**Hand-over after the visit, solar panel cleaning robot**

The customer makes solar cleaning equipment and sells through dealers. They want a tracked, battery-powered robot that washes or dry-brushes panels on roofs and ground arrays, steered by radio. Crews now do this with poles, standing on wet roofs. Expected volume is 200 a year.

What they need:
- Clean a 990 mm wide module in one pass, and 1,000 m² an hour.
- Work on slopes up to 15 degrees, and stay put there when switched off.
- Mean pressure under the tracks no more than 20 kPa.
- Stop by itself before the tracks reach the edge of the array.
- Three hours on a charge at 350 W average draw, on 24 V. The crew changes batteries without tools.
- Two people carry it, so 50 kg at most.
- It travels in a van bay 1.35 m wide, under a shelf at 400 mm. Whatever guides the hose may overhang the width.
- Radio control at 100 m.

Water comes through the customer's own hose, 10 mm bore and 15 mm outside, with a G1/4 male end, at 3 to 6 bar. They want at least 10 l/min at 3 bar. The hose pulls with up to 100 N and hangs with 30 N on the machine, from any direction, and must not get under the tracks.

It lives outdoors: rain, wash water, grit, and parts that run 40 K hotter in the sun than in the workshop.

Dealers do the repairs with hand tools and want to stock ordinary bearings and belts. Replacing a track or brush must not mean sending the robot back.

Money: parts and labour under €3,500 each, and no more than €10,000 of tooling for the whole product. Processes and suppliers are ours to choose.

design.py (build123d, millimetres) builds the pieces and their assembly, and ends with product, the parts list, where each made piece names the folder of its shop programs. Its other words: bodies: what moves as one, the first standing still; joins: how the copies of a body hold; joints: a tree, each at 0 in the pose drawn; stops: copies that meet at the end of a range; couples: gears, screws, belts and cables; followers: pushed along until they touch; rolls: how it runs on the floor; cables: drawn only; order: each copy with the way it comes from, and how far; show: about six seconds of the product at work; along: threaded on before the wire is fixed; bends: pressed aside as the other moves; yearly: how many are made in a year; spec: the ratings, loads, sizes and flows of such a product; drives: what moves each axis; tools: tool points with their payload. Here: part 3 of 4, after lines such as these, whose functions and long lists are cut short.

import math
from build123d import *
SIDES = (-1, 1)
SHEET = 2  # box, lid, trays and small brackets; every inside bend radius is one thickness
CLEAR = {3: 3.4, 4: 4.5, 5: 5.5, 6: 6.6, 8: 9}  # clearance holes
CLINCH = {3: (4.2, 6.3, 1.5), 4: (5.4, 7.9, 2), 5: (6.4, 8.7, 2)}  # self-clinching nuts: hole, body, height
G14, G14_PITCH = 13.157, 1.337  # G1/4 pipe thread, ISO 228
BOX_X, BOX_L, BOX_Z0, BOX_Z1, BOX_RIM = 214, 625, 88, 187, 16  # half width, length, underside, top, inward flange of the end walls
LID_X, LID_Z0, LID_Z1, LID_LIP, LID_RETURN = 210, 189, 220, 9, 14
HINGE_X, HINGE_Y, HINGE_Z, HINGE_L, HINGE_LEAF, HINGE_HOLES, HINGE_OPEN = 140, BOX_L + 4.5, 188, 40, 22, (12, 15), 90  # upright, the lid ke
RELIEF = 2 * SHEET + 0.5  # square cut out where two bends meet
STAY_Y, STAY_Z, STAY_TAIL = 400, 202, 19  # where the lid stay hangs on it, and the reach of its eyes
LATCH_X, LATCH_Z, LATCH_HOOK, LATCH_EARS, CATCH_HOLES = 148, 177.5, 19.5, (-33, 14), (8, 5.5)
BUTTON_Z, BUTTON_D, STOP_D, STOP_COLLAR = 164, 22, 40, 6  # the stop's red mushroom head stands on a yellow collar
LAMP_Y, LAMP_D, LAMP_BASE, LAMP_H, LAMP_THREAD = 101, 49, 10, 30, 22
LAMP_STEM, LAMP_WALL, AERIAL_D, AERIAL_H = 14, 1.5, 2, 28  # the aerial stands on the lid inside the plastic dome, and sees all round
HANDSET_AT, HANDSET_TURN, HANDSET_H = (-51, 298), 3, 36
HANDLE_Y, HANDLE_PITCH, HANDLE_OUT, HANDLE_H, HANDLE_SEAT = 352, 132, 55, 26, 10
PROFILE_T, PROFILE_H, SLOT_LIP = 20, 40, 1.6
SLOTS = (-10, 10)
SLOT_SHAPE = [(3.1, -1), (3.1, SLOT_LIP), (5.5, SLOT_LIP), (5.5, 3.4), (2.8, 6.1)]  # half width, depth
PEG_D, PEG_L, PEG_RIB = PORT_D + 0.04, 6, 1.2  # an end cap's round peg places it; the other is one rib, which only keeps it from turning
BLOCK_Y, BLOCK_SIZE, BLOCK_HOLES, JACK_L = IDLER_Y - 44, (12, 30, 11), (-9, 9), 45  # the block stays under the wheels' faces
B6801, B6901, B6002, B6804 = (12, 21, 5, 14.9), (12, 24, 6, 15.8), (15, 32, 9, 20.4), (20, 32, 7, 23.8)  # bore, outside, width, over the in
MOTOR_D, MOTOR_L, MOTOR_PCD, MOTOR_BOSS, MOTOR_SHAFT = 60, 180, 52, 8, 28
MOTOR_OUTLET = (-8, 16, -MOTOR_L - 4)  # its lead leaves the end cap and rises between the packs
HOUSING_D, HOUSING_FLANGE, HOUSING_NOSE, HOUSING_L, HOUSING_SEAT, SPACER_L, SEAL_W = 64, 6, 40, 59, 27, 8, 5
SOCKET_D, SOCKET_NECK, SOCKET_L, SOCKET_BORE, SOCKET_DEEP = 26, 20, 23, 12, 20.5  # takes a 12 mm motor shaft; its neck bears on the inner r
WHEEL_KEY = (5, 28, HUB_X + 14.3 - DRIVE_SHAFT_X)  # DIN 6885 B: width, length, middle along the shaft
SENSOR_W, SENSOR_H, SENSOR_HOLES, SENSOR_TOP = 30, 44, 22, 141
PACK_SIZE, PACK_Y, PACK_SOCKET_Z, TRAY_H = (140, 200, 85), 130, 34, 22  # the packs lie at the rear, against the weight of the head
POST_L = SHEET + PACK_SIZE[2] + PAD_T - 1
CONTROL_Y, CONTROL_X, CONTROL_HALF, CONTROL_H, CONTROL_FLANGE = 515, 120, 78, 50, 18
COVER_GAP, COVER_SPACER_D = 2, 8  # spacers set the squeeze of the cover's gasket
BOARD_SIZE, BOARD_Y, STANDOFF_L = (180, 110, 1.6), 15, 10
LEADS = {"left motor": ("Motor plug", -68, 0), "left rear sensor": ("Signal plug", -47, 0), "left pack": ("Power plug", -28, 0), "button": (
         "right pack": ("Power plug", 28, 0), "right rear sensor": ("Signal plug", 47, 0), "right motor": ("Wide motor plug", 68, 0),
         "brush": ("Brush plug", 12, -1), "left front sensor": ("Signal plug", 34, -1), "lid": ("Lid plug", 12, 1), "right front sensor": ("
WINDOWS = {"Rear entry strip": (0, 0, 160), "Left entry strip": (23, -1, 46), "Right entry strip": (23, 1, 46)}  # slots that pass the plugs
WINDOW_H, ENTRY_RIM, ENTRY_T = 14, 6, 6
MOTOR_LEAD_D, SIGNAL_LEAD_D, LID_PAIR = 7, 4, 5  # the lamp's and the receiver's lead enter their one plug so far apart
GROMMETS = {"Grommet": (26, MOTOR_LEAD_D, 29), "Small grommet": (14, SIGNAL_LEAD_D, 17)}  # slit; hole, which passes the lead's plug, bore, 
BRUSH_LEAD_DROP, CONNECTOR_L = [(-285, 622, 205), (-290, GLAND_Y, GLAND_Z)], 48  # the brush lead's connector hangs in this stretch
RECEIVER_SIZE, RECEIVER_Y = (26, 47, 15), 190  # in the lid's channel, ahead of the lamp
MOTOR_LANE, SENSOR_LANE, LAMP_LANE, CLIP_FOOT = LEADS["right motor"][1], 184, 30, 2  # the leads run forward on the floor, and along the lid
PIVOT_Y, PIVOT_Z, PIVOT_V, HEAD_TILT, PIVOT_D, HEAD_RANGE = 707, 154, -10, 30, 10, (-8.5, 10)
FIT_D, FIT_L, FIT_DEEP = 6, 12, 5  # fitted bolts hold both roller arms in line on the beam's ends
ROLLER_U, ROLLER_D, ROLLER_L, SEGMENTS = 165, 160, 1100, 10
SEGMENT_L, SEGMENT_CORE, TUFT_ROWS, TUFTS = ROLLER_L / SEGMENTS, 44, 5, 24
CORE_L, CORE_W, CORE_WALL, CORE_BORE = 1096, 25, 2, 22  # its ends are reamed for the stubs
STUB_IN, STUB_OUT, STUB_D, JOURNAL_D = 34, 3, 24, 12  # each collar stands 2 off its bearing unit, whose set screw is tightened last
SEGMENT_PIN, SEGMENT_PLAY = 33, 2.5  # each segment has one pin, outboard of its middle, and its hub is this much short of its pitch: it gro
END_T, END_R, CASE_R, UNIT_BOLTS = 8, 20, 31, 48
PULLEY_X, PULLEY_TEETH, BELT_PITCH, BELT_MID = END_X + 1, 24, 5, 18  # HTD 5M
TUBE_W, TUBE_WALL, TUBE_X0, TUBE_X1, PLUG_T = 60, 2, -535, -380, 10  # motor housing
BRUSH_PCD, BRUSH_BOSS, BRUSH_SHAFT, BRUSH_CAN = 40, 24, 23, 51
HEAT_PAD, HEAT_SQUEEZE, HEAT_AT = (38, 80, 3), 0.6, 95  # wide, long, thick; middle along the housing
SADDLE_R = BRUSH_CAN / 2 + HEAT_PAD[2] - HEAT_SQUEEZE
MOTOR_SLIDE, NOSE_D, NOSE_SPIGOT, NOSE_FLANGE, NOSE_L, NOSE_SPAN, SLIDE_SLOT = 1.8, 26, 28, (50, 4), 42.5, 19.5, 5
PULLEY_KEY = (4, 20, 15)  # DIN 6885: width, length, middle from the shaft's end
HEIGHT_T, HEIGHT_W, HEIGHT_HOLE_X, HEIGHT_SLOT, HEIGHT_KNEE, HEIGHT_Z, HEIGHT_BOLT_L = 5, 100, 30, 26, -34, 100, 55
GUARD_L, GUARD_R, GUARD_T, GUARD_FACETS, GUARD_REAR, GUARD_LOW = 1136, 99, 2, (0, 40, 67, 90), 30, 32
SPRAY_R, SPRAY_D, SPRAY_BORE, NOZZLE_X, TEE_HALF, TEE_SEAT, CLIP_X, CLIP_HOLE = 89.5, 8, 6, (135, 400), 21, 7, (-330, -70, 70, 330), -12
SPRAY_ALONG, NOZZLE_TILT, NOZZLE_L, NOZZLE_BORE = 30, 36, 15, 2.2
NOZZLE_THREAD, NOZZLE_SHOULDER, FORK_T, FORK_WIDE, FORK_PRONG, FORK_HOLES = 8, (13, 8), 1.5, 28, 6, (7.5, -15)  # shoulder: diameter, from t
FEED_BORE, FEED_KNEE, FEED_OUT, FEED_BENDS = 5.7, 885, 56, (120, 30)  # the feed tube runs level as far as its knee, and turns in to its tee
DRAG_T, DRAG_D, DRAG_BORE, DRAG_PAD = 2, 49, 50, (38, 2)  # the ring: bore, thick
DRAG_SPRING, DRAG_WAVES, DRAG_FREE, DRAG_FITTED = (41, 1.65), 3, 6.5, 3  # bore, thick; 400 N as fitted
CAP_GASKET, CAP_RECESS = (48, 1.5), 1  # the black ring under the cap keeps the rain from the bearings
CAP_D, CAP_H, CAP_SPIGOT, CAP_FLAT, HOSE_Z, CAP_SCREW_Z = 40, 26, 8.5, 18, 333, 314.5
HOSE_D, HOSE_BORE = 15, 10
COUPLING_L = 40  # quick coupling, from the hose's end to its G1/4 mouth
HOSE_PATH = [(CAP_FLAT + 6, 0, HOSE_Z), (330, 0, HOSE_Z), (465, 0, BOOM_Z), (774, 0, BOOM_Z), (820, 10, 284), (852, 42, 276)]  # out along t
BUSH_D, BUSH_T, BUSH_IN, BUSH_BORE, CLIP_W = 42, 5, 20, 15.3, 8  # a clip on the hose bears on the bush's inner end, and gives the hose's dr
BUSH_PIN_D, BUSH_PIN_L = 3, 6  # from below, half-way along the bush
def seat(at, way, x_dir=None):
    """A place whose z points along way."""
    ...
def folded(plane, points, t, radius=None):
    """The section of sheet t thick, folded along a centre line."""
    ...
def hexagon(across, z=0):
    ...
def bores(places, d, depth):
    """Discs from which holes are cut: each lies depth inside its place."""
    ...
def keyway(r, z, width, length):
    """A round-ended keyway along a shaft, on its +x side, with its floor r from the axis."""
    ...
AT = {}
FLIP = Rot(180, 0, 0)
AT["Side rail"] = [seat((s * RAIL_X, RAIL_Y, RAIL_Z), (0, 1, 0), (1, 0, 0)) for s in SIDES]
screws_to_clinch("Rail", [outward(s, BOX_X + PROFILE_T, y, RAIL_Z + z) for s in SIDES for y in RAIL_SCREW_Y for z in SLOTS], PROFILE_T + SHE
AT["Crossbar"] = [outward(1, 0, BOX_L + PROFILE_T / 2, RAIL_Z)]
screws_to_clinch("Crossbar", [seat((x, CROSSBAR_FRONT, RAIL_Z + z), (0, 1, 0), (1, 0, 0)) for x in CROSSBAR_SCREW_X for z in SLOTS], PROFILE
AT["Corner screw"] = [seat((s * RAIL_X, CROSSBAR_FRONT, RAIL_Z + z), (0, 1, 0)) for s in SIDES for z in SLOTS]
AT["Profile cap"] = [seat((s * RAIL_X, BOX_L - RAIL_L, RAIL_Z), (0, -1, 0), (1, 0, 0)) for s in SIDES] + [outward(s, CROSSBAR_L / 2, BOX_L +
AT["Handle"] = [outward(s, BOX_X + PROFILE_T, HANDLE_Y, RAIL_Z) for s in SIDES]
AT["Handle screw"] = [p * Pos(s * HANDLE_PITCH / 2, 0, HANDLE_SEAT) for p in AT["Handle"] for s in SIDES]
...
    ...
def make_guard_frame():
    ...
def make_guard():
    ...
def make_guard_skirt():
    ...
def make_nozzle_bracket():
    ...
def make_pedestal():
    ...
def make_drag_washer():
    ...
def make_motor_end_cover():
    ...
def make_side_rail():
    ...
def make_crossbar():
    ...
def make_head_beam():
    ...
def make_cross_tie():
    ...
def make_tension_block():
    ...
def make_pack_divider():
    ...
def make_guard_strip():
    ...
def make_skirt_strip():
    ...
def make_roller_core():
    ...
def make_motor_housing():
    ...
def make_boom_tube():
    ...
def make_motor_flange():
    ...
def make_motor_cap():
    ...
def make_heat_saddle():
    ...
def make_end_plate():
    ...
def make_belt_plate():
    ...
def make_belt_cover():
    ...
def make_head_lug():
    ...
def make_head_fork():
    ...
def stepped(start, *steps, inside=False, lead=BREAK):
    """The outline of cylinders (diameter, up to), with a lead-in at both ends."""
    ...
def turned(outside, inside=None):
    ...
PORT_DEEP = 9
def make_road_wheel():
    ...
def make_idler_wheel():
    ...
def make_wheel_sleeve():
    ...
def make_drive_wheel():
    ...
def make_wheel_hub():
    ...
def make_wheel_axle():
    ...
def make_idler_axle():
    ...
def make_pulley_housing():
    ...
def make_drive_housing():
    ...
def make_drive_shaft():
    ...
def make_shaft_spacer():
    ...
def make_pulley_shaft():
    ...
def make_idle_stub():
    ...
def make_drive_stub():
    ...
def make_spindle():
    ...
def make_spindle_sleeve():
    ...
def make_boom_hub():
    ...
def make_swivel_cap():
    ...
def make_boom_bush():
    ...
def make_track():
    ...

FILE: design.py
def make_brush_segment():
    pitch, root = SEGMENT_L / TUFT_ROWS, SEGMENT_CORE / 2 - 1
    with BuildPart() as tuft:
        with Locations(seat((root, 0, 0), (1, 0, 0))):
            Cone(2.4, 10.2, ROLLER_D / 2 - 0.7 - root, align=(Align.CENTER, Align.CENTER, Align.MIN))
    with BuildPart() as segment:
        Cylinder(SEGMENT_CORE / 2, SEGMENT_L - SEGMENT_PLAY)
        Box(CORE_W + 0.3, CORE_W + 0.3, SEGMENT_L, mode=Mode.SUBTRACT)
        with Locations(seat((0, 0, SEGMENT_PIN), (0, 1, 0))):  # for its pin
            Hole(2.5)
    rings = [Pos(0, 0, (k + 0.5) * pitch - SEGMENT_L / 2) for k in range(TUFT_ROWS)]
    return segment.part.fuse(Compound([ring * spot * tuft.part for ring in rings for spot in PolarLocations(0, TUFTS, 180 / TUFTS)]))


def make_track_motor():
    with BuildPart() as motor:  # gearbox, motor, brake and encoder cap
        revolve(turned([(26, -MOTOR_L), (28, 2 - MOTOR_L), (28, -144), (29.5, -143), (29.5, -58), (28, -58), (28, -56), (MOTOR_D / 2, -56), (MOTOR_D / 2, -1), (MOTOR_D / 2 - 1, 0), (B6002[1] / 2 - 0.02, 0), (B6002[1] / 2 - 0.02, MOTOR_BOSS)]))
        with Locations(MOTOR_OUTLET):
            Cylinder(6, 8, align=(Align.CENTER, Align.CENTER, Align.MIN))
        with Locations((0, 0, MOTOR_BOSS)):
            Hole(SOCKET_BORE / 2 + 0.05, 20)
        with PolarLocations(MOTOR_PCD / 2, 4, 45):
            Hole(2.5, 12)
    return motor.part


def make_motor_shaft(length):
    with BuildPart() as shaft:
        revolve(turned(stepped(-12, (SOCKET_BORE - 0.02, length))))
        extrude(keyway(3.5, length - 9.5, 3.96, 16), amount=4)
    return shaft.part


def make_brush_motor():
    with BuildPart() as motor:
        revolve(turned([(23, -130), (BRUSH_CAN / 2, -128), (BRUSH_CAN / 2, -40), (26, -40), (26, 0), (BRUSH_BOSS / 2 - 0.02, 0), (BRUSH_BOSS / 2 - 0.02, 4)]))
        with Locations((0, 0, 4)):
            Hole(SOCKET_BORE / 2 + 0.05, 16)
        with PolarLocations(BRUSH_PCD / 2, 4):
            Hole(2, 9)
    return motor.part


def make_heat_pad():  # as it lies in the saddle
    wide, long, thick = HEAT_PAD
    arc = math.degrees(wide / SADDLE_R)
    with BuildPart() as pad:
        with BuildSketch(Plane.XZ.rotated((-arc / 2, 0, 0))):
            with Locations((0, thick / 2 - SADDLE_R)):
                Rectangle(long, thick)
        revolve(axis=Axis.X, revolution_arc=arc)
    return pad.part


def make_drag_spring():
    bore, thick = DRAG_SPRING
    rise, count = DRAG_FITTED + 0.3 - thick, 8 * DRAG_WAVES
    rims = [Edge.make_spline([Vector(d / 2, 0, rise * math.sin(math.pi * k / 8) ** 2).rotate(Axis.Z, 360 * k / count) for k in range(count)], periodic=True) for d in (bore, DRAG_D)]
    with BuildPart() as spring:
        add(Solid.extrude(Face.make_surface_from_curves(*rims), (0, 0, thick)))
    return spring.part


def make_pulley():
    with BuildSketch() as groove:
        Polygon((0.3, 1.625), (-2.16, 1.525), (-2.16, -1.525), (0.3, -1.625), align=None)
        fillet(groove.vertices().sort_by(Axis.X)[:2], 1.48)
    with BuildPart() as pulley:
        with BuildSketch(Plane.XY.offset(9.5)):
            Circle(37.05 / 2)
            with PolarLocations(37.05 / 2, PULLEY_TEETH):
                add(groove.sketch, mode=Mode.SUBTRACT)
        extrude(amount=17)
        revolve(turned([(13.5, 0), (13.5, 8), (21, 8), (21, 9.5), (15, 9.5), (15, 26.5), (21, 26.5), (21, 28)]))
        Hole(JOURNAL_D / 2)
        Box(JOURNAL_D / 2 + 1.8, PULLEY_KEY[0], 28, align=(Align.MIN, Align.CENTER, Align.MIN), mode=Mode.SUBTRACT)
        with Locations(seat((0, 13.5, 4), (0, 1, 0))):
            Hole(2.5, 10)
    return pulley.part


def make_brush_belt():
    r = PULLEY_TEETH * BELT_PITCH / (2 * math.pi)
    tooth = [(1.8, 0.572), (1.4, 1.54), (1.05, 2.18), (0.55, 2.5)]  # along the belt, inside the pitch line

    def on_loop(s, deep):
        half, s = divmod(s % (2 * (ROLLER_U + math.pi * r)), ROLLER_U + math.pi * r)
        turn = max(s - ROLLER_U, 0) / r
        x, y = min(s, ROLLER_U) + (r - deep) * math.sin(turn), (r - deep) * math.cos(turn)
        return (ROLLER_U - x, -y) if half else (x, y)

    with BuildPart() as belt:
        with BuildSketch():
            with Locations((ROLLER_U / 2, 0)):
                SlotCenterToCenter(ROLLER_U, 2 * (r + 1.17))
            teeth = round(2 * ROLLER_U / BELT_PITCH) + PULLEY_TEETH
            Polygon(*[on_loop(k * BELT_PITCH + s, deep) for k in range(teeth) for s, deep in [(-a, b) for a, b in tooth] + tooth[::-1]][::-1], align=None, mode=Mode.SUBTRACT)
        extrude(amount=7.5, both=True)
    return belt.part


def make_bearing_unit():
    with BuildPart() as unit:
        with BuildSketch():
            Circle(19)
            with GridLocations(UNIT_BOLTS, 0, 2, 1):
                Circle(7.5)
            make_hull()
        extrude(amount=5)
        Cylinder(17.5, 11, align=(Align.CENTER, Align.CENTER, Align.MIN))
        revolve(turned([(9.55, 0), (9.55, 3), (11.05, 3), (11.05, 8), (9.55, 8), (9.55, 11)]), mode=Mode.SUBTRACT)
        with GridLocations(UNIT_BOLTS, 0, 2, 1):
            Hole(3.5)
    return unit.part


def make_bearing_unit_ring():
    with BuildPart() as ring:
        revolve(turned([(9.5, 1), (9.5, 3.05), (11, 3.05), (11, 7.95), (9.5, 7.95), (9.5, 17)], [(JOURNAL_D / 2, 1), (JOURNAL_D / 2, 17)]))
        with Locations(seat((9.5, 0, 14), (1, 0, 0))):
            Hole(2, 6)
    return ring.part


def make_handle():
    half = HANDLE_PITCH / 2
    with BuildPart() as handle:
        with BuildSketch(Plane.XZ) as bow:
            Polygon((-half - 11, 0), (-half + 9, 0), (-half + 25, HANDLE_OUT - 15), (half - 25, HANDLE_OUT - 15), (half - 9, 0), (half + 11, 0), (half - 10, HANDLE_OUT), (-half + 10, HANDLE_OUT), align=None)
            fillet(bow.vertices().group_by(Axis.Y)[-1], 24)
            fillet([v for v in bow.vertices() if abs(v.Y - HANDLE_OUT + 15) < 0.01], 13)
        extrude(amount=HANDLE_H / 2, both=True)
        fillet([e for e in handle.edges() if abs(abs(e.center().Y) - HANDLE_H / 2) < 0.01 and e.center().Z > 0.01], 6)
        with Locations(*[(s * half, 0, HANDLE_OUT) for s in SIDES]):
            CounterBoreHole(CLEAR[6] / 2, 5.5, HANDLE_OUT - HANDLE_SEAT)
    return handle.part


def make_profile_cap():
    with BuildPart() as cap:
        with BuildSketch():
            RectangleRounded(PROFILE_T, PROFILE_H, 1.5)
        extrude(amount=2)
        with BuildSketch():
            with Locations((0, SLOTS[1])):
                Circle(PEG_D / 2)
                Rectangle(2 * PEG_D, PEG_RIB, mode=Mode.INTERSECT)
            with Locations((0, SLOTS[0])):
                Circle(PEG_D / 2)
        extrude(amount=-PEG_L)
    return cap.part


def make_edge_sensor():
    with BuildPart() as sensor:
        with BuildSketch():
            RectangleRounded(SENSOR_W, SENSOR_W, 2)
        extrude(amount=-SENSOR_H)
        with GridLocations(SENSOR_HOLES, SENSOR_HOLES, 2, 2):
            Hole(1.5, 8)
        with Locations(Pos(0, 0, -SENSOR_H) * FLIP):
            Hole(10, 2)  # the transducer looks down
    return sensor.part


def make_battery_pack():
    with BuildPart() as pack:
        Box(*PACK_SIZE, align=(Align.CENTER, Align.CENTER, Align.MIN))
        fillet(pack.edges(), 4)
        with Locations((0, PACK_SIZE[1] / 2, PACK_SOCKET_Z)):
            Box(15.5, 16, 8.2, mode=Mode.SUBTRACT)  # XT60 socket
    return pack.part


def make_pack_plug():
    with BuildPart() as plug:
        with Locations((0, 0, 3)):
            Box(15.5, 8.2, 22)
    return plug.part


def make_board_plug(name):  # a socket on the board, with its lead's keyed plug in it
    wide, high, inner, outer = PLUGS[name]
    with BuildPart() as plug:
        with Locations((0, high / 2, (outer - inner) / 2)):
            Box(wide, high, inner + outer)
        with Locations((0, high + 0.5, 0)):
            Box(4, 1, 5)
    return plug.part


def make_receiver():
    with BuildPart() as receiver:
        with BuildSketch():
            RectangleRounded(*RECEIVER_SIZE[:2], 2)
        extrude(amount=RECEIVER_SIZE[2])
    return receiver.part


def make_grommet(name):
    hole, bore, flange = (d / 2 for d in GROMMETS[name])
    with BuildPart() as grommet:
        revolve(turned([(flange - 0.7, -SHEET - 1.5), (flange, -SHEET), (hole, -SHEET), (hole, 0), (flange, 0), (flange - 0.7, 1.5)], [(bore, -SHEET - 1.5), (bore, 1.5)]))
    return grommet.part


def make_entry_strip(name):  # foam, slit along the row of leads
    middle, edge, length = WINDOWS[name]
    with BuildPart() as strip:
        with BuildSketch():
            Rectangle(length + 2 * ENTRY_RIM, WINDOW_H + 2 * ENTRY_RIM)
            Rectangle(length, 0.5, mode=Mode.SUBTRACT)
            for plug, along, _ in (lead for lead in LEADS.values() if lead[2] == edge):
                with Locations(*[((along - middle) * (edge or 1) + s * LID_PAIR / 2, 0) for s in (SIDES if plug == "Lid plug" else (0,))]):
                    Circle((MOTOR_LEAD_D if plug in ("Power plug", "Motor plug", "Wide motor plug", "Brush plug") else SIGNAL_LEAD_D) / 2, mode=Mode.SUBTRACT)
        extrude(amount=ENTRY_T)
    return strip.part


def make_lead_clip(d):
    with BuildPart() as clip:
        Box(14, 20, CLIP_FOOT - 0.5, align=(Align.CENTER, Align.CENTER, Align.MIN))
        with Locations(seat((0, 0, CLIP_FOOT + d / 2), (0, 1, 0))):
            Cylinder(d / 2 + 1.2, 8)
            Hole(d / 2)
    return clip.part


def make_brush_connector():
    half = [(5, -CONNECTOR_L / 2), (7, -18), (7, -7), (9, -6), (9, 0)]
    with BuildPart() as connector:
        revolve(turned(half + [(r, -z) for r, z in half[-2::-1]]))
        Hole(MOTOR_LEAD_D / 2)
    return connector.part


def make_stay_eye():
    with BuildPart() as eye:
        with BuildSketch():
            Circle(6)
            Rectangle(STAY_TAIL, 4, align=(Align.MIN, Align.CENTER))
            Circle(CLEAR[6] / 2, mode=Mode.SUBTRACT)
        extrude(amount=1)
        with Locations(seat((STAY_TAIL - 4.5, 0, 2), (1, 0, 0))):
            Cylinder(1.8, 9)
    return eye.part


def make_lid_corner_seal():
    with BuildSketch(Plane.XZ) as shoulder:
        with Locations((0, LID_Z1)):
            Rectangle(RELIEF, RELIEF, align=(Align.MIN, Align.MAX))
        fillet(shoulder.vertices().group_by(Axis.Y)[-1].sort_by(Axis.X)[0], 2 * SHEET)
    with BuildPart() as bead:
        extrude(shoulder.sketch, amount=RELIEF, dir=(0, 1, 0))
        extrude(shoulder.sketch.rotate(Axis.Z, 90), amount=RELIEF, dir=(1, 0, 0), mode=Mode.INTERSECT)
        with Locations((RELIEF, RELIEF, LID_Z0)):
            Box(RELIEF, RELIEF, RELIEF, align=(Align.MAX, Align.MAX, Align.MIN))
            Box(RELIEF - SHEET, RELIEF - SHEET, LID_Z1 - LID_Z0 - RELIEF, align=(Align.MAX, Align.MAX, Align.MIN))
    return bead.part


def make_box_corner_seal():  # the relief under it stays open as a drain
    with BuildPart() as bead:
        with Locations((0, 0, BOX_Z1)):
            Box(RELIEF - SHEET, BOX_RIM, RELIEF, align=(Align.CENTER, Align.MIN, Align.MAX))
        with Locations((0, SHEET, BOX_Z1)):
            Box(RELIEF - SHEET, RELIEF - SHEET, BOX_Z1 - BOX_Z0 - RELIEF, align=(Align.CENTER, Align.MIN, Align.MAX))
    return bead.part


def make_control_corner_seal():
    with BuildPart() as bead:
        with Locations((0, 0, 0), (0, 0, CONTROL_H - RELIEF)):
            Box(RELIEF, RELIEF, RELIEF, align=Align.MIN)
        with Locations((SHEET, SHEET, 0)):
            Box(RELIEF - SHEET, RELIEF - SHEET, CONTROL_H, align=Align.MIN)
    return bead.part


def make_gland():
    with BuildPart() as gland:
        extrude(hexagon(19), amount=4.5)
        extrude(hexagon(19, 6), amount=9)
        revolve(turned([(8, -8), (8, 6), (9, 6), (9, 18), (8.2, 21), (6, 23)]))
        Hole(4)
    return gland.part


def make_panel_nut(d, across, high):
    with BuildPart() as nut:
        extrude(hexagon(across), amount=high)
        Hole(d / 2)
    return nut.part


def make_power_button():
    with BuildPart() as button:
        revolve(turned([(9, -30), (9, -16), (BUTTON_D / 2, -16), (BUTTON_D / 2, 0), (STOP_D / 2 + 2, 0), (STOP_D / 2 + 2, STOP_COLLAR - 2), (STOP_D / 2, STOP_COLLAR)]))
        with Locations(*[(s * 5.5, 0, -33) for s in SIDES]):
            Box(0.5, 2.8, 8)
    return button.part

def make_stop_head():
    with BuildPart() as head:
        revolve(turned([(12, STOP_COLLAR), (12, 14), (STOP_D / 2, 18), (STOP_D / 2, 24), (16, 28)]))
    return head.part


def make_lamp_base():
    with BuildPart() as base:
        revolve(turned([(LAMP_THREAD / 2, -LAMP_STEM), (LAMP_THREAD / 2, 0), (LAMP_D / 2, 0), (LAMP_D / 2, LAMP_BASE)]))
        Hole(AERIAL_D / 2 + 0.5)
    return base.part


def make_lamp_dome():
    with BuildPart() as dome:
        revolve(turned([(LAMP_D / 2, LAMP_BASE), (LAMP_D / 2, LAMP_H)]))
        fillet(dome.edges().group_by(Axis.Z)[-1], 11)
        offset(amount=-LAMP_WALL, openings=dome.faces().sort_by(Axis.Z)[0])
    return dome.part


HINGE_PIN = (HINGE_Y - BOX_L, 2, 4.4)  # height over the leaves' backs, its radius, the knuckle's


def hinge_leaf(way, knuckles):
    high, _, knuckle = HINGE_PIN
    with BuildPart() as leaf:
        with BuildSketch():
            with Locations((way * (HINGE_LEAF + knuckle + 0.2) / 2, 0)):
                RectangleRounded(HINGE_LEAF - knuckle - 0.2, HINGE_L, 2)
            with Locations(*[(way * HINGE_HOLES[1], s * HINGE_HOLES[0]) for s in SIDES]):
                Circle(CLEAR[4] / 2, mode=Mode.SUBTRACT)
        extrude(amount=SHEET)
        for y, length in knuckles:
            with Locations(seat((0, y, high), (0, 1, 0))):
                Cylinder(knuckle, length)
            with Locations((way * 4, y, 1.05)):
                Box(6, length, 1.9)
    return leaf.part


def make_hinge_fixed_leaf():
    with BuildPart() as leaf:
        add(hinge_leaf(-1, [(s * 13.5, 9) for s in SIDES]))
        with Locations(seat((0, 0, HINGE_PIN[0]), (0, 1, 0))):
            Cylinder(HINGE_PIN[1], HINGE_L)
    return leaf.part


def make_hinge_lid_leaf():
    with BuildPart() as leaf:
        add(hinge_leaf(1, [(0, 17.6)]))
        with Locations((0, 0, HINGE_PIN[0] + 4.4)):  # this finger lies on the fixed leaf when the lid is upright
            Box(2 * (HINGE_PIN[0] - SHEET), 14, 8.8)
        with Locations(seat((0, 0, HINGE_PIN[0]), (0, 1, 0))):
            Hole(HINGE_PIN[1] + 0.05)
    return leaf.part


LATCH_PIVOT, BAIL_PIVOT, LATCH_WIRE = (0, 7.5), (-6, 6.5), 2.5  # along the latch, off the wall: shut, the bail lies 12 degrees past dead centre


def make_latch_base():
    with BuildPart() as base:
        with BuildSketch():
            with Locations((LATCH_EARS[0] / 2 + 2, 0)):
                Rectangle(4 - LATCH_EARS[0], 10.7)
            with Locations((LATCH_EARS[0], 0)):
                SlotCenterToCenter(2 * LATCH_EARS[1], 12, rotation=90)
                with GridLocations(0, 2 * LATCH_EARS[1], 1, 2):
                    Circle(CLEAR[4] / 2, mode=Mode.SUBTRACT)
        extrude(amount=1)
        with BuildSketch(Plane.XZ.offset(4.35), Plane.XZ.offset(-5.35)):  # two ears carry the lever's rivet
            with Locations(LATCH_PIVOT):
                Circle(4)
                Rectangle(8, LATCH_PIVOT[1], align=(Align.CENTER, Align.MAX))
        extrude(amount=1)
        with Locations(seat((0, 0, LATCH_PIVOT[1]), (0, 1, 0))):
            Cylinder(1.5, 14.4)
    return base.part


def make_latch_lever():
    with BuildPart() as lever:
        with BuildSketch(Plane.XZ):
            with Locations(LATCH_PIVOT):
                Circle(5.5)
            Polygon((0, 2), (0, 13), (-36, 13), (-43, 15), (-43, 14), (-36, 12), (-29, 11), (-7, 3.1), align=None)
        extrude(amount=6.5, both=True)
        with Locations((-18, 0, 6), (25, 0, 12.5)):
            Box(50, 11, 12, mode=Mode.SUBTRACT)
        for (x, z), d in ((LATCH_PIVOT, 3), (BAIL_PIVOT, LATCH_WIRE)):
            with Locations(seat((x, 0, z), (0, 1, 0))):
                Hole(d / 2 + 0.05)
    return lever.part


def make_latch_bail():
    x, z = BAIL_PIVOT
    end, y = LATCH_HOOK + LATCH_WIRE / 2, 8.75
    with BuildPart() as bail:
        with BuildLine():
            path = FilletPolyline((x, -5.5, z), (x, -y, z), (end, -y, z), (end, y, z), (x, y, z), (x, 5.5, z), radius=1.5)
        with BuildSketch(Plane((x, -5.5, z), z_dir=(0, -1, 0))):
            Circle(LATCH_WIRE / 2)
        sweep(path=path)
    return bail.part


def make_catch_plate():
    with BuildPart() as plate:
        with BuildSketch():
            with Locations((6.2, 0)):
                RectangleRounded(12.4, 20, 1.5)
            with Locations(*[(CATCH_HOLES[0], s * CATCH_HOLES[1]) for s in SIDES]):
                Circle(CLEAR[3] / 2, mode=Mode.SUBTRACT)
        extrude(amount=1)
        extrude(folded(Plane.XZ, [(3, 0.5), (-0.5, 0.5), (-0.5, 8.2), (2, 9.8)], 1, 0.5), amount=5, both=True)
    return plate.part


def make_handset_case():
    half = [(58, -88), (82, -66), (84, 0), (84, 66), (26, 92)]
    with BuildPart() as case:
        with BuildSketch() as outline:
            Polygon(*half, *[(-x, y) for x, y in half[::-1]], align=None)
            fillet(outline.vertices(), 16)
        extrude(amount=HANDSET_H)
        fillet(case.edges().group_by(Axis.Z)[0] + case.edges().group_by(Axis.Z)[-1], 5)
        for name in HANDSET_INLAYS:
            extrude([HANDSET.inverse() * p * handset_inlay(name).face() for p in AT[name]], amount=3, mode=Mode.SUBTRACT)
        with Locations(*[(s * 74, y, HANDSET_H) for s in SIDES for y in (-20, -31, -42, -53)]):  # grip grooves
            Box(24, 2, 4, mode=Mode.SUBTRACT)
        with Locations((0, 20, HANDSET_H)):  # eye for a neck strap
            Box(16, 5, 10)
    return case.part


HANDSET_INLAYS = {"Handset gimbal": (52, 52, 25.9), "Handset keypad": (17, 46, 4), "Handset display": (66, 38, 1), "Handset badge": (35, 36, 6), "Handset switches": (34, 13, 4)}


def handset_inlay(name):
    with BuildSketch() as inlay:
        RectangleRounded(*HANDSET_INLAYS[name])
    return inlay.sketch


def make_handset_inlay(name, posts=(), d=0, high=0):
    with BuildPart() as inlay:
        extrude(handset_inlay(name), amount=2)
        if posts:
            extrude(bores([Pos(x, y) for x, y in posts], d, 0), amount=high)
    return inlay.part


def make_handset_stick():
    with BuildPart() as stick:
        revolve(turned([(2, 2), (2, 8), (4.5, 9), (4.5, 15)]))
    return stick.part


def make_handset_knob():
    with BuildPart() as knob:
        revolve(turned([(5.5, 0), (4.5, 11)]))
    return knob.part


def make_hose():
    with BuildPart() as hose:
        with BuildLine():
            path = FilletPolyline(*HOSE_PATH, radius=38)
        with BuildSketch(Plane.YZ.offset(HOSE_PATH[0][0])):
            with Locations((0, HOSE_Z)):
                Circle(HOSE_D / 2)
                Circle(HOSE_BORE / 2, mode=Mode.SUBTRACT)
        sweep(path=path)
    return hose.part


def hose_tail(z):
    """A barbed tail for 10 mm hose, from z up."""
    barbs = [point for k in (3, 8, 13, 18) for point in ((HOSE_BORE / 2 - 0.2, z + k), (HOSE_BORE / 2 + 0.3, z + k))]
    return [(HOSE_BORE / 2, z), *barbs, (HOSE_BORE / 2 - 0.4, z + 22)]


def make_hose_barb():
    with BuildPart() as barb:
        revolve(turned([(G14 / 2 - 0.8, -8), (G14 / 2, -7.2), (G14 / 2, 6), *hose_tail(6)]))
        extrude(hexagon(17), amount=6)
        Hole(3.75)
    return barb.part


def make_hose_inlet():
    with BuildPart() as inlet:
        # the tail's half stays on the boom; the half with the sliding sleeve leaves with the customer's hose
        revolve(turned([(10, 12), (10, COUPLING_L - 8), (8, COUPLING_L - 8), (8, COUPLING_L), *hose_tail(COUPLING_L)]))
        extrude(hexagon(17), amount=12)
        Hole(3.75)
        with Locations(FLIP):
            Hole(G14 / 2, PORT_DEEP)
    return inlet.part


def make_hose_clip():
    with BuildPart() as clip:
        with BuildSketch():
            Circle(HOSE_D / 2 + 0.6)
            with Locations((HOSE_D / 2 + 2.5, 0)):
                RectangleRounded(6, 12, 2)
            Circle(HOSE_D / 2 - 0.2, mode=Mode.SUBTRACT)
        extrude(amount=CLIP_W)
    return clip.part


def make_hose_guard():
    coils = [point for k in range(8) for point in ((HOSE_D / 2 + 0.6, 4.5 * k), (HOSE_D / 2 + 2, 4.5 * k + 0.7), (HOSE_D / 2 + 2, 4.5 * k + 2), (HOSE_D / 2 + 0.6, 4.5 * k + 2.7))]
    with BuildPart() as guard:
        revolve(turned(coils, [(HOSE_D / 2 - 0.05, 0), (HOSE_D / 2 - 0.05, coils[-1][1])]))
    return guard.part


def push_in_socket(way, reach=TEE_HALF):
    """One arm of a push-in fitting for 8 mm tube, from the fitting's middle."""
    with BuildPart() as socket:
        revolve(turned([(5, 3), (5, TEE_SEAT + 2), (7, TEE_SEAT + 4), (7, reach - 2.5), (5, reach - 2.5), (5, reach - 1.2), (6, reach - 1.2), (6, reach)]))
        with Locations((0, 0, reach)):
            Hole(SPRAY_D / 2, reach - TEE_SEAT)
    return socket.part.moved(way)


def spray_fitting(ways, nozzle):
    with BuildPart() as fitting:
        Box(12, 12, 12)
        fillet(fitting.edges(), 2)
        for way in ways:
            add(push_in_socket(seat((0, 0, 0), way)))
        if nozzle:
            with Locations(seat((0, NOZZLE_L, 0), (0, 1, 0))):
                Cylinder(NOZZLE_THREAD / 2, NOZZLE_L, align=(Align.CENTER, Align.CENTER, Align.MAX))
                with Locations((0, 0, NOZZLE_SHOULDER[1] - NOZZLE_L)):
                    Cylinder(NOZZLE_SHOULDER[0] / 2, 3, align=(Align.CENTER, Align.CENTER, Align.MAX))
                Hole(NOZZLE_BORE / 2, NOZZLE_L)
        Box(SPRAY_BORE + 1, SPRAY_BORE + 1, SPRAY_BORE + 1, mode=Mode.SUBTRACT)
        for way in ways:
            extrude(bores([seat((0, 0, 0), way)], SPRAY_BORE, 0), amount=TEE_SEAT + 1, mode=Mode.SUBTRACT)
    return fitting.part


def make_feed_tee():
    return spray_fitting([(1, 0, 0), (-1, 0, 0), (0, 0, 1)], False)


def make_nozzle_tee():
    return spray_fitting([(1, 0, 0), (-1, 0, 0)], True)


def make_end_nozzle():
    return spray_fitting([(1, 0, 0)], True)


ELBOW_AXIS, ELBOW_REACH = 15.5, 23.5


def make_feed_elbow():
    with BuildPart() as elbow:
        revolve(turned([(G14 / 2, -7), (G14 / 2, 0), (7, 0), (7, ELBOW_AXIS)]))
        extrude(hexagon(16), amount=5.5)
        with Locations((0, 0, ELBOW_AXIS)):
            Sphere(7.2)
        add(push_in_socket(seat((0, 0, ELBOW_AXIS), (1, 0, 0)), ELBOW_REACH))
        extrude(bores([Pos(0, 0, ELBOW_AXIS + 2)], SPRAY_BORE, 0), amount=-30, mode=Mode.SUBTRACT)
        extrude(bores([seat((0, 0, ELBOW_AXIS), (1, 0, 0))], SPRAY_BORE - 0.1, 0), amount=ELBOW_REACH, mode=Mode.SUBTRACT)
        extrude(bores([seat((TEE_SEAT, 0, ELBOW_AXIS), (1, 0, 0))], SPRAY_D, 0), amount=ELBOW_REACH, mode=Mode.SUBTRACT)
    return elbow.part


def make_ring(bore, outside, low, high):
    with BuildPart() as ring:
        revolve(turned([(outside / 2, low), (outside / 2, high)], [(bore / 2, low), (bore / 2, high)]))
    return ring.part


def make_spray_tube(between):
    return make_ring(SPRAY_BORE, SPRAY_D, TEE_SEAT - between / 2, between / 2 - TEE_SEAT)


def make_feed_tube():
    start = (AT["Feed elbow"][0] * Pos(TEE_SEAT, 0, ELBOW_AXIS)).position
    with BuildPart() as tube:
        with BuildLine():
            path = FilletPolyline(start, (0, FEED_KNEE, start.Z), *[(SPRAY * Pos(0, 0, z)).position for z in (FEED_OUT, TEE_SEAT)], radius=FEED_BENDS)
        with BuildSketch(Plane(start, z_dir=(0, 1, 0))):
            Circle(SPRAY_D / 2)
            Circle(FEED_BORE / 2, mode=Mode.SUBTRACT)
        sweep(path=path)
    return tube.part


def make_tube_clip():
    high = GUARD_R - SPRAY_R
    with BuildPart() as clip:
        with BuildSketch(Plane.YZ):
            Circle(SPRAY_D / 2 + 1.2)
            Polygon((3, 3), (3, high), (CLIP_HOLE - 5, high), (CLIP_HOLE - 5, high - 2.5), (-4, high - 2.5), (-4, 3), align=None)
            Circle(SPRAY_D / 2, mode=Mode.SUBTRACT)
        extrude(amount=5, both=True)
        with Locations((0, CLIP_HOLE, high)):
            Hole(CLEAR[4] / 2)
    return clip.part


# ---- Standard parts

CAP_HEAD = {4: (7, 3), 5: (8.5, 4), 6: (10, 5)}  # ISO 4762: head, key
BUTTON_HEAD = {3: (5.7, 1.65, 2), 4: (7.6, 2.2, 2.5), 5: (9.5, 2.75, 3), 6: (10.5, 3.3, 4)}  # ISO 7380: head, height, key
LOCK_NUT = {4: (7, 3.2, 5), 5: (8, 4.7, 6.2), 6: (10, 5.2, 7), 8: (13, 6.8, 9.2), 10: (16, 8.4, 11.4)}  # ISO 10511: across, hexagon, height
HEX_HEAD = {5: (8, 3.5), 8: (13, 5.3)}  # ISO 4017
# Screws pass right through their slot nuts and end 1.1 short of the slot's floor; a large washer bridges a slot to its solid walls.
WASHER_SCREWS = {"Rail": (5, 30, 15), "Crossbar": (5, 30, 15), "Front bracket": (5, 8, 10), "Arm": (5, 10, 10), "Corner": (5, 30, 15), "Motor housing": (5, 30, 15), "Skirt": (4, 16, 12)}  # with the washer's size
BUTTON_SCREWS = {"Lug": (5, 12), "Fork": (5, 12), "Height plate": (5, 10), "Height bracket": (5, 10), "Stay": (6, 12), "Strip": (4, 12),
                 "Plate": (6, 16), "Tie": (6, 16), "Pan": (5, 8), "Tray": (5, 20), "Drive": (6, 16), "Axle": (5, 10), "Block": (5, 12),
                 "Rear bracket": (4, 8), "Control box": (4, 8), "Control cover": (4, 10), "Hinge": (4, 8), "Lid hinge": (4, 8), "Latch": (4, 8), "Catch": (3, 6), "Sensor": (3, 8),
                 "Board": (3, 6), "Pedestal": (5, 16), "Unit": (6, 12), "Hub": (5, 16), "End cover": (3, 8), "Brush motor": (4, 20), "Guard": (4, 16), "Clip": (4, 12),
                 "Plug": (4, 10), "Saddle": (4, 16), "Nozzle bracket": (4, 10)}
CAP_SCREWS = {"Handle": (6, 40), "Housing": (5, 20), "Belt cover": (4, 35)}
SET_SCREWS = {"Cap": (4, 12), "Unit": (4, 4), "Pulley": (5, 5)}
LOCK_NUTS = {"Handle": 6, "Plate": 6, "Axle": 10, "Pedestal": 5, "Pivot": 8, "Guard": 4, "Strip": 4, "Skirt": 4, "Clip": 4, "Stay": 6, "Nozzle bracket": 4}


def shank(d, length):
    return [(d / 2 - 0.1 * d, -length), (d / 2, 0.1 * d - length), (d / 2, 0)]


def make_cap_screw(d, length):
    head, key = CAP_HEAD[d]
    with BuildPart() as screw:
        revolve(turned([*shank(d, length), (head / 2, 0), (head / 2, 0.9 * d), (head / 2 - 0.1 * d, d)]))
        extrude(hexagon(key, d), amount=-0.55 * d, mode=Mode.SUBTRACT)
    return screw.part


def make_button_screw(d, length):
    head, high, key = BUTTON_HEAD[d]
    with BuildPart() as screw:
        revolve(turned([*shank(d, length), (head / 2, 0), (head / 2, 0.15 * high), (0.39 * head, 0.62 * high), (0.62 * key, high)]))
        extrude(hexagon(key, high), amount=-0.6 * high, mode=Mode.SUBTRACT)
    return screw.part


def make_washer_screw(d, length, washer):
    with BuildPart() as screw:
        with Locations((0, 0, 1)):
            add(make_button_screw(d, length))
        Cylinder(washer / 2, 1, align=(Align.CENTER, Align.CENTER, Align.MIN))
    return screw.part


def make_hex_bolt(d, length):
    with BuildPart() as bolt:
        revolve(turned(shank(d, length)))
        extrude(hexagon(HEX_HEAD[d][0]), amount=HEX_HEAD[d][1])
    return bolt.part


def make_set_screw(d, length):
    with BuildPart() as screw:
        revolve(turned(shank(d, length)))
        extrude(hexagon(d / 2), amount=-0.39 * min(length, 6), mode=Mode.SUBTRACT)
    return screw.part


def make_thumb_screw():
    with BuildPart() as screw:
        revolve(turned([*shank(5, 8), (6, 0), (6, 12), (12.5, 12), (12.5, 20)]))
    return screw.part


def make_strap_post():
    with BuildPart() as post:
        revolve(turned(shank(5, 6)))
        extrude(hexagon(8), amount=POST_L)
        with Locations((0, 0, POST_L)):
            Hole(2.5, 10)
    return post.part


def make_fitted_bolt():
    with BuildPart() as bolt:
        revolve(turned([*shank(5, FIT_L + 9.5)[:2], (2.5, -FIT_L), (FIT_D / 2 - 0.3, -FIT_L), (FIT_D / 2 - 0.01, 0.3 - FIT_L), (FIT_D / 2 - 0.01, 0), (5, 0), (5, 4), (4.5, 4.5)]))
        extrude(hexagon(3, 4.5), amount=-2.5, mode=Mode.SUBTRACT)
    return bolt.part


def make_shoulder_screw():
    with BuildPart() as screw:
        revolve(turned([(3.3, -43), (4, -42.3), (4, -30), (PIVOT_D / 2 - 0.02, -30), (PIVOT_D / 2 - 0.02, 0), (8, 0), (8, 6.3), (7.3, 7)]))
        extrude(hexagon(5, 7), amount=-4, mode=Mode.SUBTRACT)
    return screw.part


def make_lock_nut(d):
    across, body, high = LOCK_NUT[d]
    with BuildPart() as nut:
        extrude(hexagon(across), amount=body)
        revolve(turned([(0.47 * across, body), (0.4 * across, high)]))
        Hole(d / 2)
    return nut.part


def make_clinch_nut(d):
    hole, body, high = CLINCH[d]
    with BuildPart() as nut:
        revolve(turned([(hole / 2, -0.9), (hole / 2, 0), (body / 2, 0), (body / 2, high)], [(d / 2, -0.9), (d / 2, high)]))
    return nut.part


def make_slot_nut():
    with BuildPart() as nut:
        with BuildSketch(Plane.YZ):
            Polygon((-2.9, 1.3), (-2.9, 0), (-5, 0), (-5, -2.1), (-4, -3.1), (4, -3.1), (5, -2.1), (5, 0), (2.9, 0), (2.9, 1.3), align=None)
        extrude(amount=6, both=True)
        with Locations((4.3, 0, SLOT_LIP - SLOT_SHAPE[-1][1] + 1.5)):  # its sprung ball presses on the slot's floor, and keeps it where it is put
            Sphere(1.5)
        Hole(2.5)
    return nut.part


def make_inner_ring(bearing):
    bore, _, wide, inner = bearing
    with BuildPart() as ring:
        revolve(turned([(inner / 2, 0), (inner / 2, wide)], stepped(0, (bore, wide), inside=True, lead=0.3)))
    return ring.part


def make_outer_ring(bearing):
    bore, outside, wide, inner = bearing
    with BuildPart() as ring:  # with its seals
        revolve(turned(stepped(0, (outside, wide), lead=0.3), [(outside / 2 - 2, 0), (outside / 2 - 2, 0.3), (inner / 2 + 0.05, 0.3), (inner / 2 + 0.05, wide - 0.3), (outside / 2 - 2, wide - 0.3), (outside / 2 - 2, wide)]))
    return ring.part


def make_key(width, length):
    with BuildPart() as key:
        with BuildSketch():
            SlotOverall(length, width)
        extrude(amount=width)
    return key.part


def make_square_key(width, length):
    with BuildPart() as key:
        Box(length, width, width, align=(Align.CENTER, Align.CENTER, Align.MIN))
    return key.part


def make_circlip():
    with BuildPart() as clip:
        with BuildSketch():
            with Locations((0, 0.5)):
                Circle(11.6)
            with Locations((0, -11.2)):
                RectangleRounded(11.6, 4, 1)
            Circle(9.5, mode=Mode.SUBTRACT)
            Rectangle(3.6, 20, align=(Align.CENTER, Align.MAX), mode=Mode.SUBTRACT)
        extrude(amount=1.2)
    return clip.part


def make_o_ring():
    with BuildPart() as ring:
        Torus(7.17, 1)
    return ring.part


def copies(name, piece):
    return [place * piece for place in AT[name]]


if __name__ == "__main__":
    assembly = Compound(children=[
        *copies("Body box", make_body_box()),  # Body box
        *copies("Lid", make_lid()),  # Lid

        *copies("Lid gasket", make_lid_gasket()),  # Lid gasket
        *copies("Motor pan", make_motor_pan()),  # Motor pan
        *copies("Side plate", make_side_plate()),  # Side plate
        *copies("Side rail", make_side_rail()),  # Side rail
        *copies("Crossbar", make_crossbar()),  # Crossbar
        *copies("Cross tie", make_cross_tie()),  # Cross tie
        *copies("Tension block", make_tension_block()),  # Tension block
        *copies("Drive housing", make_drive_housing()),  # Drive housing
        *copies("Drive shaft", make_drive_shaft()),  # Drive shaft
        *copies("Shaft spacer", make_shaft_spacer()),  # Shaft spacer
        *copies("Drive wheel", make_drive_wheel()),  # Drive wheel
        *copies("Idler wheel", make_idler_wheel()),  # Idler wheel
        *copies("Road wheel", make_road_wheel()),  # Road wheel
        *copies("Wheel axle", make_wheel_axle()),  # Wheel axle
        *copies("Rear sensor bracket", make_rear_sensor_bracket()),  # Rear sensor bracket
        *copies("Front sensor bracket", make_front_sensor_bracket()),  # Front sensor bracket
        *copies("Battery tray", make_battery_tray()),  # Battery tray
        *copies("Pack divider", make_pack_divider()),  # Pack divider
        *copies("Battery strap", make_battery_strap()),  # Battery strap
        *copies("Strap pad", make_strap_pad()),  # Strap pad
        *copies("Control box", make_control_box()),  # Control box
        *copies("Control cover", make_control_cover()),  # Control cover
        *copies("Control board", make_control_board()),  # Control board
        *copies("Pedestal", make_pedestal()),  # Pedestal
        *copies("Lid stiffener", make_lid_stiffener()),  # Lid stiffener
        *copies("Spindle", make_spindle()),  # Spindle
        *copies("Spindle sleeve", make_spindle_sleeve()),  # Spindle sleeve
        *copies("Boom hub", make_boom_hub()),  # Boom hub
        *copies("Swivel cap", make_swivel_cap()),  # Swivel cap
        *copies("Boom tube", make_boom_tube()),  # Boom tube
        *copies("Boom bush", make_boom_bush()),  # Boom bush
        *copies("Head lug", make_head_lug()),  # Head lug
        *copies("Head fork", make_head_fork()),  # Head fork
        *copies("Head beam", make_head_beam()),  # Head beam
        *copies("Height bracket", make_height_bracket()),  # Height bracket
        *copies("Height plate", make_height_plate()),  # Height plate
        *copies("End plate", make_end_plate()),  # End plate
        *copies("Belt plate", make_belt_plate()),  # Belt plate
        *copies("Belt cover", make_belt_cover()),  # Belt cover
        *copies("Motor housing", make_motor_housing()),  # Motor housing
        *copies("Motor flange", make_motor_flange()),  # Motor flange
        *copies("Motor cap", make_motor_cap()),  # Motor cap
        *copies("Pulley shaft", make_pulley_shaft()),  # Pulley shaft
        *copies("Roller core", make_roller_core()),  # Roller core
        *copies("Drive stub", make_drive_stub()),  # Drive stub
        *copies("Idle stub", make_idle_stub()),  # Idle stub
        *copies("Guard", make_guard()),  # Guard
        *copies("Guard skirt", make_guard_skirt()),  # Guard skirt
        *copies("Guard frame", make_guard_frame()),  # Guard frame
        *copies("Guard strip", make_guard_strip()),  # Guard strip
        *copies("Wheel hub", make_wheel_hub()),  # Wheel hub
        *copies("Idler axle", make_idler_axle()),  # Idler axle
        *copies("Pulley housing", make_pulley_housing()),  # Pulley housing
        *copies("Motor end cover", make_motor_end_cover()),  # Motor end cover
        *copies("Control gasket", make_control_gasket()),  # Control gasket
        *copies("Drag washer", make_drag_washer()),  # Drag washer
        *copies("Wheel sleeve", make_wheel_sleeve()),  # Wheel sleeve
        *copies("Heat saddle", make_heat_saddle()),  # Heat saddle
        *copies("Nozzle bracket", make_nozzle_bracket()),  # Nozzle bracket
        *copies("Skirt strip", make_skirt_strip()),  # Skirt strip
        *copies("Drag spring", make_drag_spring()),  # Drag spring
        *copies("Drag pad", make_ring(DRAG_PAD[0], DRAG_D, 0, DRAG_PAD[1])),  # Drag pad
        *copies("Cap gasket", make_ring(B6804[1], CAP_GASKET[0], 0, CAP_GASKET[1])),  # Cap gasket
        *copies("Heat pad", make_heat_pad()),  # Heat pad
        *copies("Track", make_track()),  # Track
        *copies("Track motor", make_track_motor()),  # Track motor
        *copies("Brush motor", make_brush_motor()),  # Brush motor
        *copies("Brush segment", make_brush_segment()),  # Brush segment
        *copies("Pulley", make_pulley()),  # Pulley
        *copies("Brush belt", make_brush_belt()),  # Brush belt
        *copies("Bearing unit", make_bearing_unit()),  # Bearing unit
        *copies("Bearing unit ring", make_bearing_unit_ring()),  # Bearing unit ring
        *copies("Handle", make_handle()),  # Handle
        *copies("Profile cap", make_profile_cap()),  # Profile cap
        *copies("Edge sensor", make_edge_sensor()),  # Edge sensor
        *copies("Battery pack", make_battery_pack()),  # Battery pack
        *copies("Pack plug", make_pack_plug()),  # Pack plug
        *copies("Receiver", make_receiver()),  # Receiver
        *copies("Gland", make_gland()),  # Gland
        *copies("Power button", make_power_button()),  # Power button
        *copies("Stop head", make_stop_head()),  # Stop head
        *copies("Lamp base", make_lamp_base()),  # Lamp base
        *copies("Lamp dome", make_lamp_dome()),  # Lamp dome
        *copies("Hinge fixed leaf", make_hinge_fixed_leaf()),  # Hinge fixed leaf
        *copies("Hinge lid leaf", make_hinge_lid_leaf()),  # Hinge lid leaf
        *copies("Latch base", make_latch_base()),  # Latch base
        *copies("Latch lever", make_latch_lever()),  # Latch lever
        *copies("Latch bail", make_latch_bail()),  # Latch bail
        *copies("Catch plate", make_catch_plate()),  # Catch plate
        *copies("Handset case", make_handset_case()),  # Handset case
        *copies("Handset stick", make_handset_stick()),  # Handset stick
        *copies("Handset knob", make_handset_knob()),  # Handset knob
        *copies("Hose", make_hose()),  # Hose
        *copies("Hose barb", make_hose_barb()),  # Hose barb
        *copies("Hose inlet", make_hose_inlet()),  # Hose inlet
        *copies("Hose clip", make_hose_clip()),  # Hose clip
        *copies("Hose guard", make_hose_guard()),  # Hose guard
        *copies("Feed elbow", make_feed_elbow()),  # Feed elbow
        *copies("Feed tube", make_feed_tube()),  # Feed tube
        *copies("Feed tee", make_feed_tee()),  # Feed tee
        *copies("Nozzle tee", make_nozzle_tee()),  # Nozzle tee
        *copies("End nozzle", make_end_nozzle()),  # End nozzle
        *copies("Tube clip", make_tube_clip()),  # Tube clip
        *copies("Track motor shaft", make_motor_shaft(MOTOR_SHAFT)),  # Track motor shaft
        *copies("Brush motor shaft", make_motor_shaft(BRUSH_SHAFT)),  # Brush motor shaft
        *copies("Power plug", make_board_plug("Power plug")),  # Power plug
        *copies("Motor plug", make_board_plug("Motor plug")),  # Motor plug
        *copies("Wide motor plug", make_board_plug("Wide motor plug")),  # Wide motor plug
        *copies("Brush plug", make_board_plug("Brush plug")),  # Brush plug
        *copies("Lid plug", make_board_plug("Lid plug")),  # Lid plug
        *copies("Button plug", make_board_plug("Button plug")),  # Button plug
        *copies("Signal plug", make_board_plug("Signal plug")),  # Signal plug
        *copies("Grommet", make_grommet("Grommet")),  # Grommet
        *copies("Small grommet", make_grommet("Small grommet")),  # Small grommet
        *copies("Rear entry strip", make_entry_strip("Rear entry strip")),  # Rear entry strip
        *copies("Left entry strip", make_entry_strip("Left entry strip")),  # Left entry strip
        *copies("Right entry strip", make_entry_strip("Right entry strip")),  # Right entry strip
        *copies("Motor lead clip", make_lead_clip(MOTOR_LEAD_D)),  # Motor lead clip
        *copies("Sensor lead clip", make_lead_clip(SIGNAL_LEAD_D)),  # Sensor lead clip
        *copies("Lamp lead clip", make_lead_clip(SIGNAL_LEAD_D)),  # Lamp lead clip
        *copies("Receiver lead clip", make_lead_clip(SIGNAL_LEAD_D)),  # Receiver lead clip
        *copies("Brush connector", make_brush_connector()),  # Brush connector
        *copies("Stay eye", make_stay_eye()),  # Stay eye
        *copies("Lid corner seal", make_lid_corner_seal()),  # Lid corner seal
        *copies("Box corner seal", make_box_corner_seal()),  # Box corner seal
        *copies("Control corner seal", make_control_corner_seal()),  # Control corner seal
        *copies("Cover spacer", make_ring(4.3, COVER_SPACER_D, 0, COVER_GAP)),  # Cover spacer
        *copies("Pulley spacer", make_ring(JOURNAL_D + 0.1, 15, 0, PULLEY_X + TUBE_X0 - NOSE_L)),  # Pulley spacer
        *copies("Strap post", make_strap_post()),  # Strap post
        *copies("Gland nut", make_panel_nut(16, 22, 5)),  # Gland nut
        *copies("Power button nut", make_panel_nut(BUTTON_D, 25, 3)),  # Power button nut
        *copies("Lamp nut", make_panel_nut(LAMP_THREAD, 27, 5)),  # Lamp nut
        *copies("Spindle nut", make_panel_nut(20, 30, 10)),  # Spindle nut
        *copies("Handset gimbal", make_handset_inlay("Handset gimbal")),  # Handset gimbal
        *copies("Handset keypad", make_handset_inlay("Handset keypad", [(0, y) for y in (-14, 0, 14)], 10, 3.5)),  # Handset keypad
        *copies("Handset display", make_handset_inlay("Handset display")),  # Handset display
        *copies("Handset badge", make_handset_inlay("Handset badge")),  # Handset badge
        *copies("Handset switches", make_handset_inlay("Handset switches", [(s * 9, 0) for s in SIDES], 3.5, 15)),  # Handset switches
        *copies("Inner spray tube", make_spray_tube(NOZZLE_X[0])),  # Inner spray tube
        *copies("Outer spray tube", make_spray_tube(NOZZLE_X[1] - NOZZLE_X[0])),  # Outer spray tube
        *copies("Wheel bearing inner", make_inner_ring(B6901)),  # Wheel bearing inner
        *copies("Wheel bearing outer", make_outer_ring(B6901)),  # Wheel bearing outer
        *copies("Pulley bearing inner", make_inner_ring(B6801)),  # Pulley bearing inner
        *copies("Pulley bearing outer", make_outer_ring(B6801)),  # Pulley bearing outer
        *copies("Drive bearing inner", make_inner_ring(B6002)),  # Drive bearing inner
        *copies("Drive bearing outer", make_outer_ring(B6002)),  # Drive bearing outer
        *copies("Swivel bearing inner", make_inner_ring(B6804)),  # Swivel bearing inner
        *copies("Swivel bearing outer", make_outer_ring(B6804)),  # Swivel bearing outer
        *copies("Shaft seal", make_ring(20, B6002[1], 0, SEAL_W)),  # Shaft seal
        *copies("Wheel key", make_square_key(*WHEEL_KEY[:2])),  # Wheel key
        *copies("Pulley key", make_key(*PULLEY_KEY[:2])),  # Pulley key
        *copies("Core pin", make_ring(3.2, 5, -40, 0)),  # Core pin
        *copies("Spindle circlip", make_circlip()),  # Spindle circlip
        *copies("Swivel O-ring", make_o_ring()),  # Swivel O-ring
        *copies("Standoff", make_ring(3, 4.2, 0, STANDOFF_L)),  # Standoff
        *copies("Strap screw", make_thumb_screw()),  # Strap screw
        *copies("Pivot screw", make_shoulder_screw()),  # Pivot screw
        *copies("Pivot washer", make_ring(8.4, 16, 0, 1.6)),  # Pivot washer
        *copies("Drive washer", make_ring(6.4, 18, 0, 1.6)),  # Drive washer
        *copies("Axle washer", make_ring(5.3, 15, 0, 1)),  # Axle washer
        *copies("Bush pin", make_ring(1.8, BUSH_PIN_D, -BUSH_PIN_L, 0)),  # Bush pin
        *copies("Axle nut washer", make_ring(10.5, 20, 0, 2)),  # Axle nut washer
        *copies("Strip washer", make_ring(4.3, 12, 0, 1)),  # Strip washer
        *copies("Jack nut", make_panel_nut(5, 8, 4.7)),  # Jack nut
        *copies("Nozzle nut", make_panel_nut(NOZZLE_THREAD, 13, 4)),  # Nozzle nut
        *copies("Height weld nut", make_panel_nut(8, 13, 6.8)),  # Height weld nut
        *copies("Height nut", make_panel_nut(8, 13, 4)),  # Height nut
        *copies("Jack screw", make_hex_bolt(5, JACK_L)),  # Jack screw
        *copies("Height bolt", make_hex_bolt(8, HEIGHT_BOLT_L)),  # Height bolt
        *copies("Rail screw", make_washer_screw(*WASHER_SCREWS["Rail"])),  # Rail screw
        *copies("Crossbar screw", make_washer_screw(*WASHER_SCREWS["Crossbar"])),  # Crossbar screw
        *copies("Front bracket screw", make_washer_screw(*WASHER_SCREWS["Front bracket"])),  # Front bracket screw
        *copies("Corner screw", make_washer_screw(*WASHER_SCREWS["Corner"])),  # Corner screw
        *copies("Motor housing screw", make_washer_screw(*WASHER_SCREWS["Motor housing"])),  # Motor housing screw
        *copies("Lug screw", make_button_screw(*BUTTON_SCREWS["Lug"])),  # Lug screw
        *copies("Fork screw", make_button_screw(*BUTTON_SCREWS["Fork"])),  # Fork screw
        *copies("Height plate screw", make_button_screw(*BUTTON_SCREWS["Height plate"])),  # Height plate screw
        *copies("Height bracket screw", make_button_screw(*BUTTON_SCREWS["Height bracket"])),  # Height bracket screw
        *copies("Arm screw", make_washer_screw(*WASHER_SCREWS["Arm"])),  # Arm screw
        *copies("Plate screw", make_button_screw(*BUTTON_SCREWS["Plate"])),  # Plate screw
        *copies("Tie screw", make_button_screw(*BUTTON_SCREWS["Tie"])),  # Tie screw
        *copies("Pan screw", make_button_screw(*BUTTON_SCREWS["Pan"])),  # Pan screw
        *copies("Tray screw", make_button_screw(*BUTTON_SCREWS["Tray"])),  # Tray screw
        *copies("Drive screw", make_button_screw(*BUTTON_SCREWS["Drive"])),  # Drive screw
        *copies("Axle screw", make_button_screw(*BUTTON_SCREWS["Axle"])),  # Axle screw
        *copies("Block screw", make_button_screw(*BUTTON_SCREWS["Block"])),  # Block screw
        *copies("Rear bracket screw", make_button_screw(*BUTTON_SCREWS["Rear bracket"])),  # Rear bracket screw
        *copies("Control box screw", make_button_screw(*BUTTON_SCREWS["Control box"])),  # Control box screw
        *copies("Control cover screw", make_button_screw(*BUTTON_SCREWS["Control cover"])),  # Control cover screw
        *copies("Hinge screw", make_button_screw(*BUTTON_SCREWS["Hinge"])),  # Hinge screw
        *copies("Lid hinge screw", make_button_screw(*BUTTON_SCREWS["Lid hinge"])),  # Lid hinge screw
        *copies("Latch screw", make_button_screw(*BUTTON_SCREWS["Latch"])),  # Latch screw
        *copies("Catch screw", make_button_screw(*BUTTON_SCREWS["Catch"])),  # Catch screw
        *copies("Sensor screw", make_button_screw(*BUTTON_SCREWS["Sensor"])),  # Sensor screw
        *copies("Board screw", make_button_screw(*BUTTON_SCREWS["Board"])),  # Board screw
        *copies("Pedestal screw", make_button_screw(*BUTTON_SCREWS["Pedestal"])),  # Pedestal screw
        *copies("Unit screw", make_button_screw(*BUTTON_SCREWS["Unit"])),  # Unit screw
        *copies("End screw", make_fitted_bolt()),  # End screw
        *copies("Hub screw", make_button_screw(*BUTTON_SCREWS["Hub"])),  # Hub screw
        *copies("End cover screw", make_button_screw(*BUTTON_SCREWS["End cover"])),  # End cover screw
        *copies("Brush motor screw", make_button_screw(*BUTTON_SCREWS["Brush motor"])),  # Brush motor screw
        *copies("Guard screw", make_button_screw(*BUTTON_SCREWS["Guard"])),  # Guard screw
        *copies("Strip screw", make_button_screw(*BUTTON_SCREWS["Strip"])),  # Strip screw
        *copies("Skirt screw", make_washer_screw(*WASHER_SCREWS["Skirt"])),  # Skirt screw
        *copies("Stay screw", make_button_screw(*BUTTON_SCREWS["Stay"])),  # Stay screw
        *copies("Clip screw", make_button_screw(*BUTTON_SCREWS["Clip"])),  # Clip screw
        *copies("Plug screw", make_button_screw(*BUTTON_SCREWS["Plug"])),  # Plug screw
        *copies("Saddle screw", make_button_screw(*BUTTON_SCREWS["Saddle"])),  # Saddle screw
        *copies("Nozzle bracket screw", make_button_screw(*BUTTON_SCREWS["Nozzle bracket"])),  # Nozzle bracket screw
        *copies("Handle screw", make_cap_screw(*CAP_SCREWS["Handle"])),  # Handle screw
        *copies("Housing screw", make_cap_screw(*CAP_SCREWS["Housing"])),  # Housing screw
        *copies("Belt cover screw", make_cap_screw(*CAP_SCREWS["Belt cover"])),  # Belt cover screw
        *copies("Cap set screw", make_set_screw(*SET_SCREWS["Cap"])),  # Cap set screw
        *copies("Unit set screw", make_set_screw(*SET_SCREWS["Unit"])),  # Unit set screw
        *copies("Pulley set screw", make_set_screw(*SET_SCREWS["Pulley"])),  # Pulley set screw
        *copies("Handle nut", make_lock_nut(LOCK_NUTS["Handle"])),  # Handle nut
        *copies("Plate nut", make_lock_nut(LOCK_NUTS["Plate"])),  # Plate nut
        *copies("Axle nut", make_lock_nut(LOCK_NUTS["Axle"])),  # Axle nut
        *copies("Pedestal nut", make_lock_nut(LOCK_NUTS["Pedestal"])),  # Pedestal nut
        *copies("Pivot nut", make_lock_nut(LOCK_NUTS["Pivot"])),  # Pivot nut
        *copies("Guard nut", make_lock_nut(LOCK_NUTS["Guard"])),  # Guard nut
        *copies("Strip nut", make_lock_nut(LOCK_NUTS["Strip"])),  # Strip nut
        *copies("Skirt nut", make_lock_nut(LOCK_NUTS["Skirt"])),  # Skirt nut
        *copies("Stay nut", make_lock_nut(LOCK_NUTS["Stay"])),  # Stay nut
        *copies("Clip nut", make_lock_nut(LOCK_NUTS["Clip"])),  # Clip nut
        *copies("Nozzle bracket nut", make_lock_nut(LOCK_NUTS["Nozzle bracket"])),  # Nozzle bracket nut
        *copies("Pan clinch nut", make_clinch_nut(BUTTON_SCREWS["Pan"][0])),  # Pan clinch nut
        *copies("Tray clinch nut", make_clinch_nut(BUTTON_SCREWS["Tray"][0])),  # Tray clinch nut
        *copies("Rear bracket clinch nut", make_clinch_nut(BUTTON_SCREWS["Rear bracket"][0])),  # Rear bracket clinch nut
        *copies("Control box clinch nut", make_clinch_nut(BUTTON_SCREWS["Control box"][0])),  # Control box clinch nut
        *copies("Control cover clinch nut", make_clinch_nut(BUTTON_SCREWS["Control cover"][0])),  # Control cover clinch nut
        *copies("Hinge clinch nut", make_clinch_nut(BUTTON_SCREWS["Hinge"][0])),  # Hinge clinch nut
        *copies("Lid hinge clinch nut", make_clinch_nut(BUTTON_SCREWS["Lid hinge"][0])),  # Lid hinge clinch nut
        *copies("Latch clinch nut", make_clinch_nut(BUTTON_SCREWS["Latch"][0])),  # Latch clinch nut
        *copies("Catch clinch nut", make_clinch_nut(BUTTON_SCREWS["Catch"][0])),  # Catch clinch nut
        *copies("Strap clinch nut", make_clinch_nut(5)),  # Strap clinch nut
        *copies("Rail clinch nut", make_clinch_nut(5)),  # Rail clinch nut
        *copies("Crossbar clinch nut", make_clinch_nut(5)),  # Crossbar clinch nut
        *copies("Front bracket slot nut", make_slot_nut()),  # Front bracket slot nut
        *copies("Lug slot nut", make_slot_nut()),  # Lug slot nut
        *copies("Height bracket slot nut", make_slot_nut()),  # Height bracket slot nut
        *copies("Fork slot nut", make_slot_nut()),  # Fork slot nut
        *copies("Height plate slot nut", make_slot_nut()),  # Height plate slot nut
        *copies("Arm slot nut", make_slot_nut()),  # Arm slot nut
    ])


# ---- The pieces

GREY, WHITE, ORANGE, STAINLESS = "#3b4047 paint", "#e6e2da paint", "#f08a1c plastic", "stainless steel"
SHEET_AL, BAR_AL, PROFILE_AL, SHAFT_STEEL, ACETAL = "aluminium 5052-H32", "aluminium 6061-T6", "aluminium 6063-T6", "stainless steel 303", "acetal (POM)"
